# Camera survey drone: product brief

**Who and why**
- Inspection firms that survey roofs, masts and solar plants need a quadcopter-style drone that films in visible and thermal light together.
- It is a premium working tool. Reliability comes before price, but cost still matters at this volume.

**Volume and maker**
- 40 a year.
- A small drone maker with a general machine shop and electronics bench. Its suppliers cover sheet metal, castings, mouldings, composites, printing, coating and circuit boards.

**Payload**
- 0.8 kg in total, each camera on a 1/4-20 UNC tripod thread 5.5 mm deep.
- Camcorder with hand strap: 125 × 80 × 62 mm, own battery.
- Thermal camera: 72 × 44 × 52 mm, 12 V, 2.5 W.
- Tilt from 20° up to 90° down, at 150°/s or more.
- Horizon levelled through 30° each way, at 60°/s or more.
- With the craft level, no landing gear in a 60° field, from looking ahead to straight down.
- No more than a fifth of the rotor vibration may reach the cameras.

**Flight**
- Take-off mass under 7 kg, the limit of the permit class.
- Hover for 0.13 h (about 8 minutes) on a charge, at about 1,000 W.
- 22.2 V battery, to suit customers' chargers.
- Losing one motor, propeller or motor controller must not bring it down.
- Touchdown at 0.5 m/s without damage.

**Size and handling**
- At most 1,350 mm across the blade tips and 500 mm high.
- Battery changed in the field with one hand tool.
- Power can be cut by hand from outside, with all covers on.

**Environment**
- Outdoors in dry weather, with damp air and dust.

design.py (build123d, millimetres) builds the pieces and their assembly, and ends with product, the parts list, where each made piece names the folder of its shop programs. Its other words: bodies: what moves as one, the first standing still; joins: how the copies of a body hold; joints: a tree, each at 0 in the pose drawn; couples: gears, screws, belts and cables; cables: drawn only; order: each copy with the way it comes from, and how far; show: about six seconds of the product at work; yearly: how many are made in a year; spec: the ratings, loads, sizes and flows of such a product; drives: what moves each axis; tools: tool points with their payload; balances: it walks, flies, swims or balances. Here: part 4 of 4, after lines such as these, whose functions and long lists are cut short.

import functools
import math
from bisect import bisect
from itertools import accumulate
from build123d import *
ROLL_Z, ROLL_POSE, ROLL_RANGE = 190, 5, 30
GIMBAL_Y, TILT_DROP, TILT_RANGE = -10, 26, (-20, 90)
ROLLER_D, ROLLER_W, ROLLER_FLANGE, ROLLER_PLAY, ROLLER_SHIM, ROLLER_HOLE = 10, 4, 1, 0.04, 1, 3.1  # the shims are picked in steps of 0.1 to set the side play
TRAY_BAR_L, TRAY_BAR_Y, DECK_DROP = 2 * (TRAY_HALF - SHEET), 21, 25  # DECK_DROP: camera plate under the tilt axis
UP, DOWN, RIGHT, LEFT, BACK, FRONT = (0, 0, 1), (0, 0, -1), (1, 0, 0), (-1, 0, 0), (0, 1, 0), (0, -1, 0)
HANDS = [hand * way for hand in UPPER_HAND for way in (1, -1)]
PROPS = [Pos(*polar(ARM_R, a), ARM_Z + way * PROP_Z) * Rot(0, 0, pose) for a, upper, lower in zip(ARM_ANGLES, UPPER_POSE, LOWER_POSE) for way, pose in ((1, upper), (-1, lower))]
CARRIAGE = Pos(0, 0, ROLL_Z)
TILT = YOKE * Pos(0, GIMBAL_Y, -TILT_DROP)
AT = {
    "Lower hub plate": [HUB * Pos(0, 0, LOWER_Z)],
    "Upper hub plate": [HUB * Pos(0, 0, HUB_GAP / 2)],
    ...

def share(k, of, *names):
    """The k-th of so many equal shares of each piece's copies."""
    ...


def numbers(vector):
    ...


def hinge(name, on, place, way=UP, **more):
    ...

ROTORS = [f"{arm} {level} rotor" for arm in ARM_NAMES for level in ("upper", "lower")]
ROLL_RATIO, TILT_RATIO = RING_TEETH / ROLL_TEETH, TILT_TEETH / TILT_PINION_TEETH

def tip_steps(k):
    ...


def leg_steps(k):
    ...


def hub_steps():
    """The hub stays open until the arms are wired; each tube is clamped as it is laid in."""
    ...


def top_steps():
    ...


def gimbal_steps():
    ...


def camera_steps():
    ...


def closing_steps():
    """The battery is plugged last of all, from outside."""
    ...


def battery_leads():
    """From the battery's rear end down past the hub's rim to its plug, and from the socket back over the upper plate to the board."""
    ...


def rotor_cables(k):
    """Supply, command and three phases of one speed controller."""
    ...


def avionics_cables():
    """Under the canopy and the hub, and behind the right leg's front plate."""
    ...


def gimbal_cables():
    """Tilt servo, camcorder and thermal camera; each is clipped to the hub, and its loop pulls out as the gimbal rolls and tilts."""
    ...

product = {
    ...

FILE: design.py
    "joints": [
        *[hinge(rotor, "frame", PROPS[k], (0, 0, HANDS[k])) for k, rotor in enumerate(ROTORS)],
        hinge("roll", "frame", CARRIAGE * Pos(0, GIMBAL_Y), BACK, range=[-ROLL_RANGE - ROLL_POSE, ROLL_RANGE - ROLL_POSE]),
        hinge("tilt", "roll", TILT, RIGHT, range=list(TILT_RANGE)),
        hinge("roll pinion", "frame", AT["Roll pinion"][0], DOWN),
        hinge("tilt pinion", "roll", AT["Tilt pinion"][0]),
        *[hinge(f"roller {k + 1}", "frame", place * Pos(0, 0, ROLLER_W / 2)) for k, place in enumerate(AT["Roller outer ring"])],
    ],
    "couples": [
        {"follows": "roll pinion", "drive": "roll", "ratio": ROLL_RATIO, "between": ["Roll pinion-1", "Roll sector-1"]},
        {"follows": "tilt pinion", "drive": "tilt", "ratio": -TILT_RATIO, "between": ["Tilt pinion-1", "Tilt gear-1"]},
    ],
    "drives": [
        *[{"joint": rotor, "by": share(k, 8, "Motor stator", "Motor bell"), "rated": 0.25, "peak": 0.45, "speed": 45000} for k, rotor in enumerate(ROTORS)],
        {"joint": "roll", "by": ["Servo case-1", "Servo output-1"], "rated": 2.4, "peak": 7, "speed": 88},
        {"joint": "tilt", "by": ["Servo case-2", "Servo output-2"], "rated": 1.1, "peak": 3.3, "speed": 198},
    ],
    "tools": [{"on": "Camera plate-1", "at": numbers((TILT * Pos(12, 0, -DECK_DROP)).position), "payload_kg": 0.8}],
    # Rails, all from the 6S battery by 8 AWG leads through its QS8-S plug. The pilot disarms by radio; the plug is the hard
    # stop: it hangs in the open under the hub's tail, between the rear rotors, and is pulled by hand with the canopy on.
    #   22.2 V, 51 A in hover, 150 A peak: eight XT30 outlets, each fused at 30 A, 2.5 mm2 leads to the 40 A speed controllers.
    #   5 V 1 A, step-down on the board: flight controller by the 8-core link; from it the receiver, the GPS antenna and the compass.
    #   6 V 3 A twice, a step-down for each servo (2.6 A stalled): roll and tilt, each by a 3-core lead with its pulse from the link.
    #   12 V 1 A, step-down on the board: payload computer by a 4-core lead with a plug of its own kind, and through it the thermal camera and the video transmitter.
    # Each step-down has a 2 A fuse. The battery has no cut-off, which would drop the craft: the board sends its
    # voltage to the flight controller, which lands at 3.5 V a cell.
    # Each motor: three 1.5 mm2 phases to a keyed MR30 plug in its pod, and from there through the arm to its speed controller
    # (black for upper rotors, blue for lower), which senses the rotor by back-EMF and takes its command by a 2-core lead from
    # the flight controller. Each camera: one lead to the payload computer, which records the thermal camera, starts and zooms
    # the camcorder.
    "cables": battery_leads() + [lead for k in range(8) for lead in rotor_cables(k)] + avionics_cables() + gimbal_cables(),
    # The phases are drawn through each arm and plugged as its pod goes on; the order leaves the cables out
    "order": hub_steps() + [step for k in range(4) for step in tip_steps(k)] + top_steps() + leg_steps(0) + leg_steps(1) + gimbal_steps() + camera_steps() + closing_steps(),
    "show": [
        {"move": {**{rotor: 1080 * (k + 1) for rotor in ROTORS}, **aim}, "seconds": 1.5, "steady": True}
        for k, aim in enumerate(({"tilt": 45, "roll": -25}, {"tilt": 90, "roll": -5}, {"tilt": 30, "roll": 20}, {"tilt": 0, "roll": 0}))
    ],
    "spec": {"grams": 6300, "volts": 22.2, "watts": 1130, "run_hours": 0.13, "use": "outdoor", "rpm": 5200},  # the mass is an estimate
}
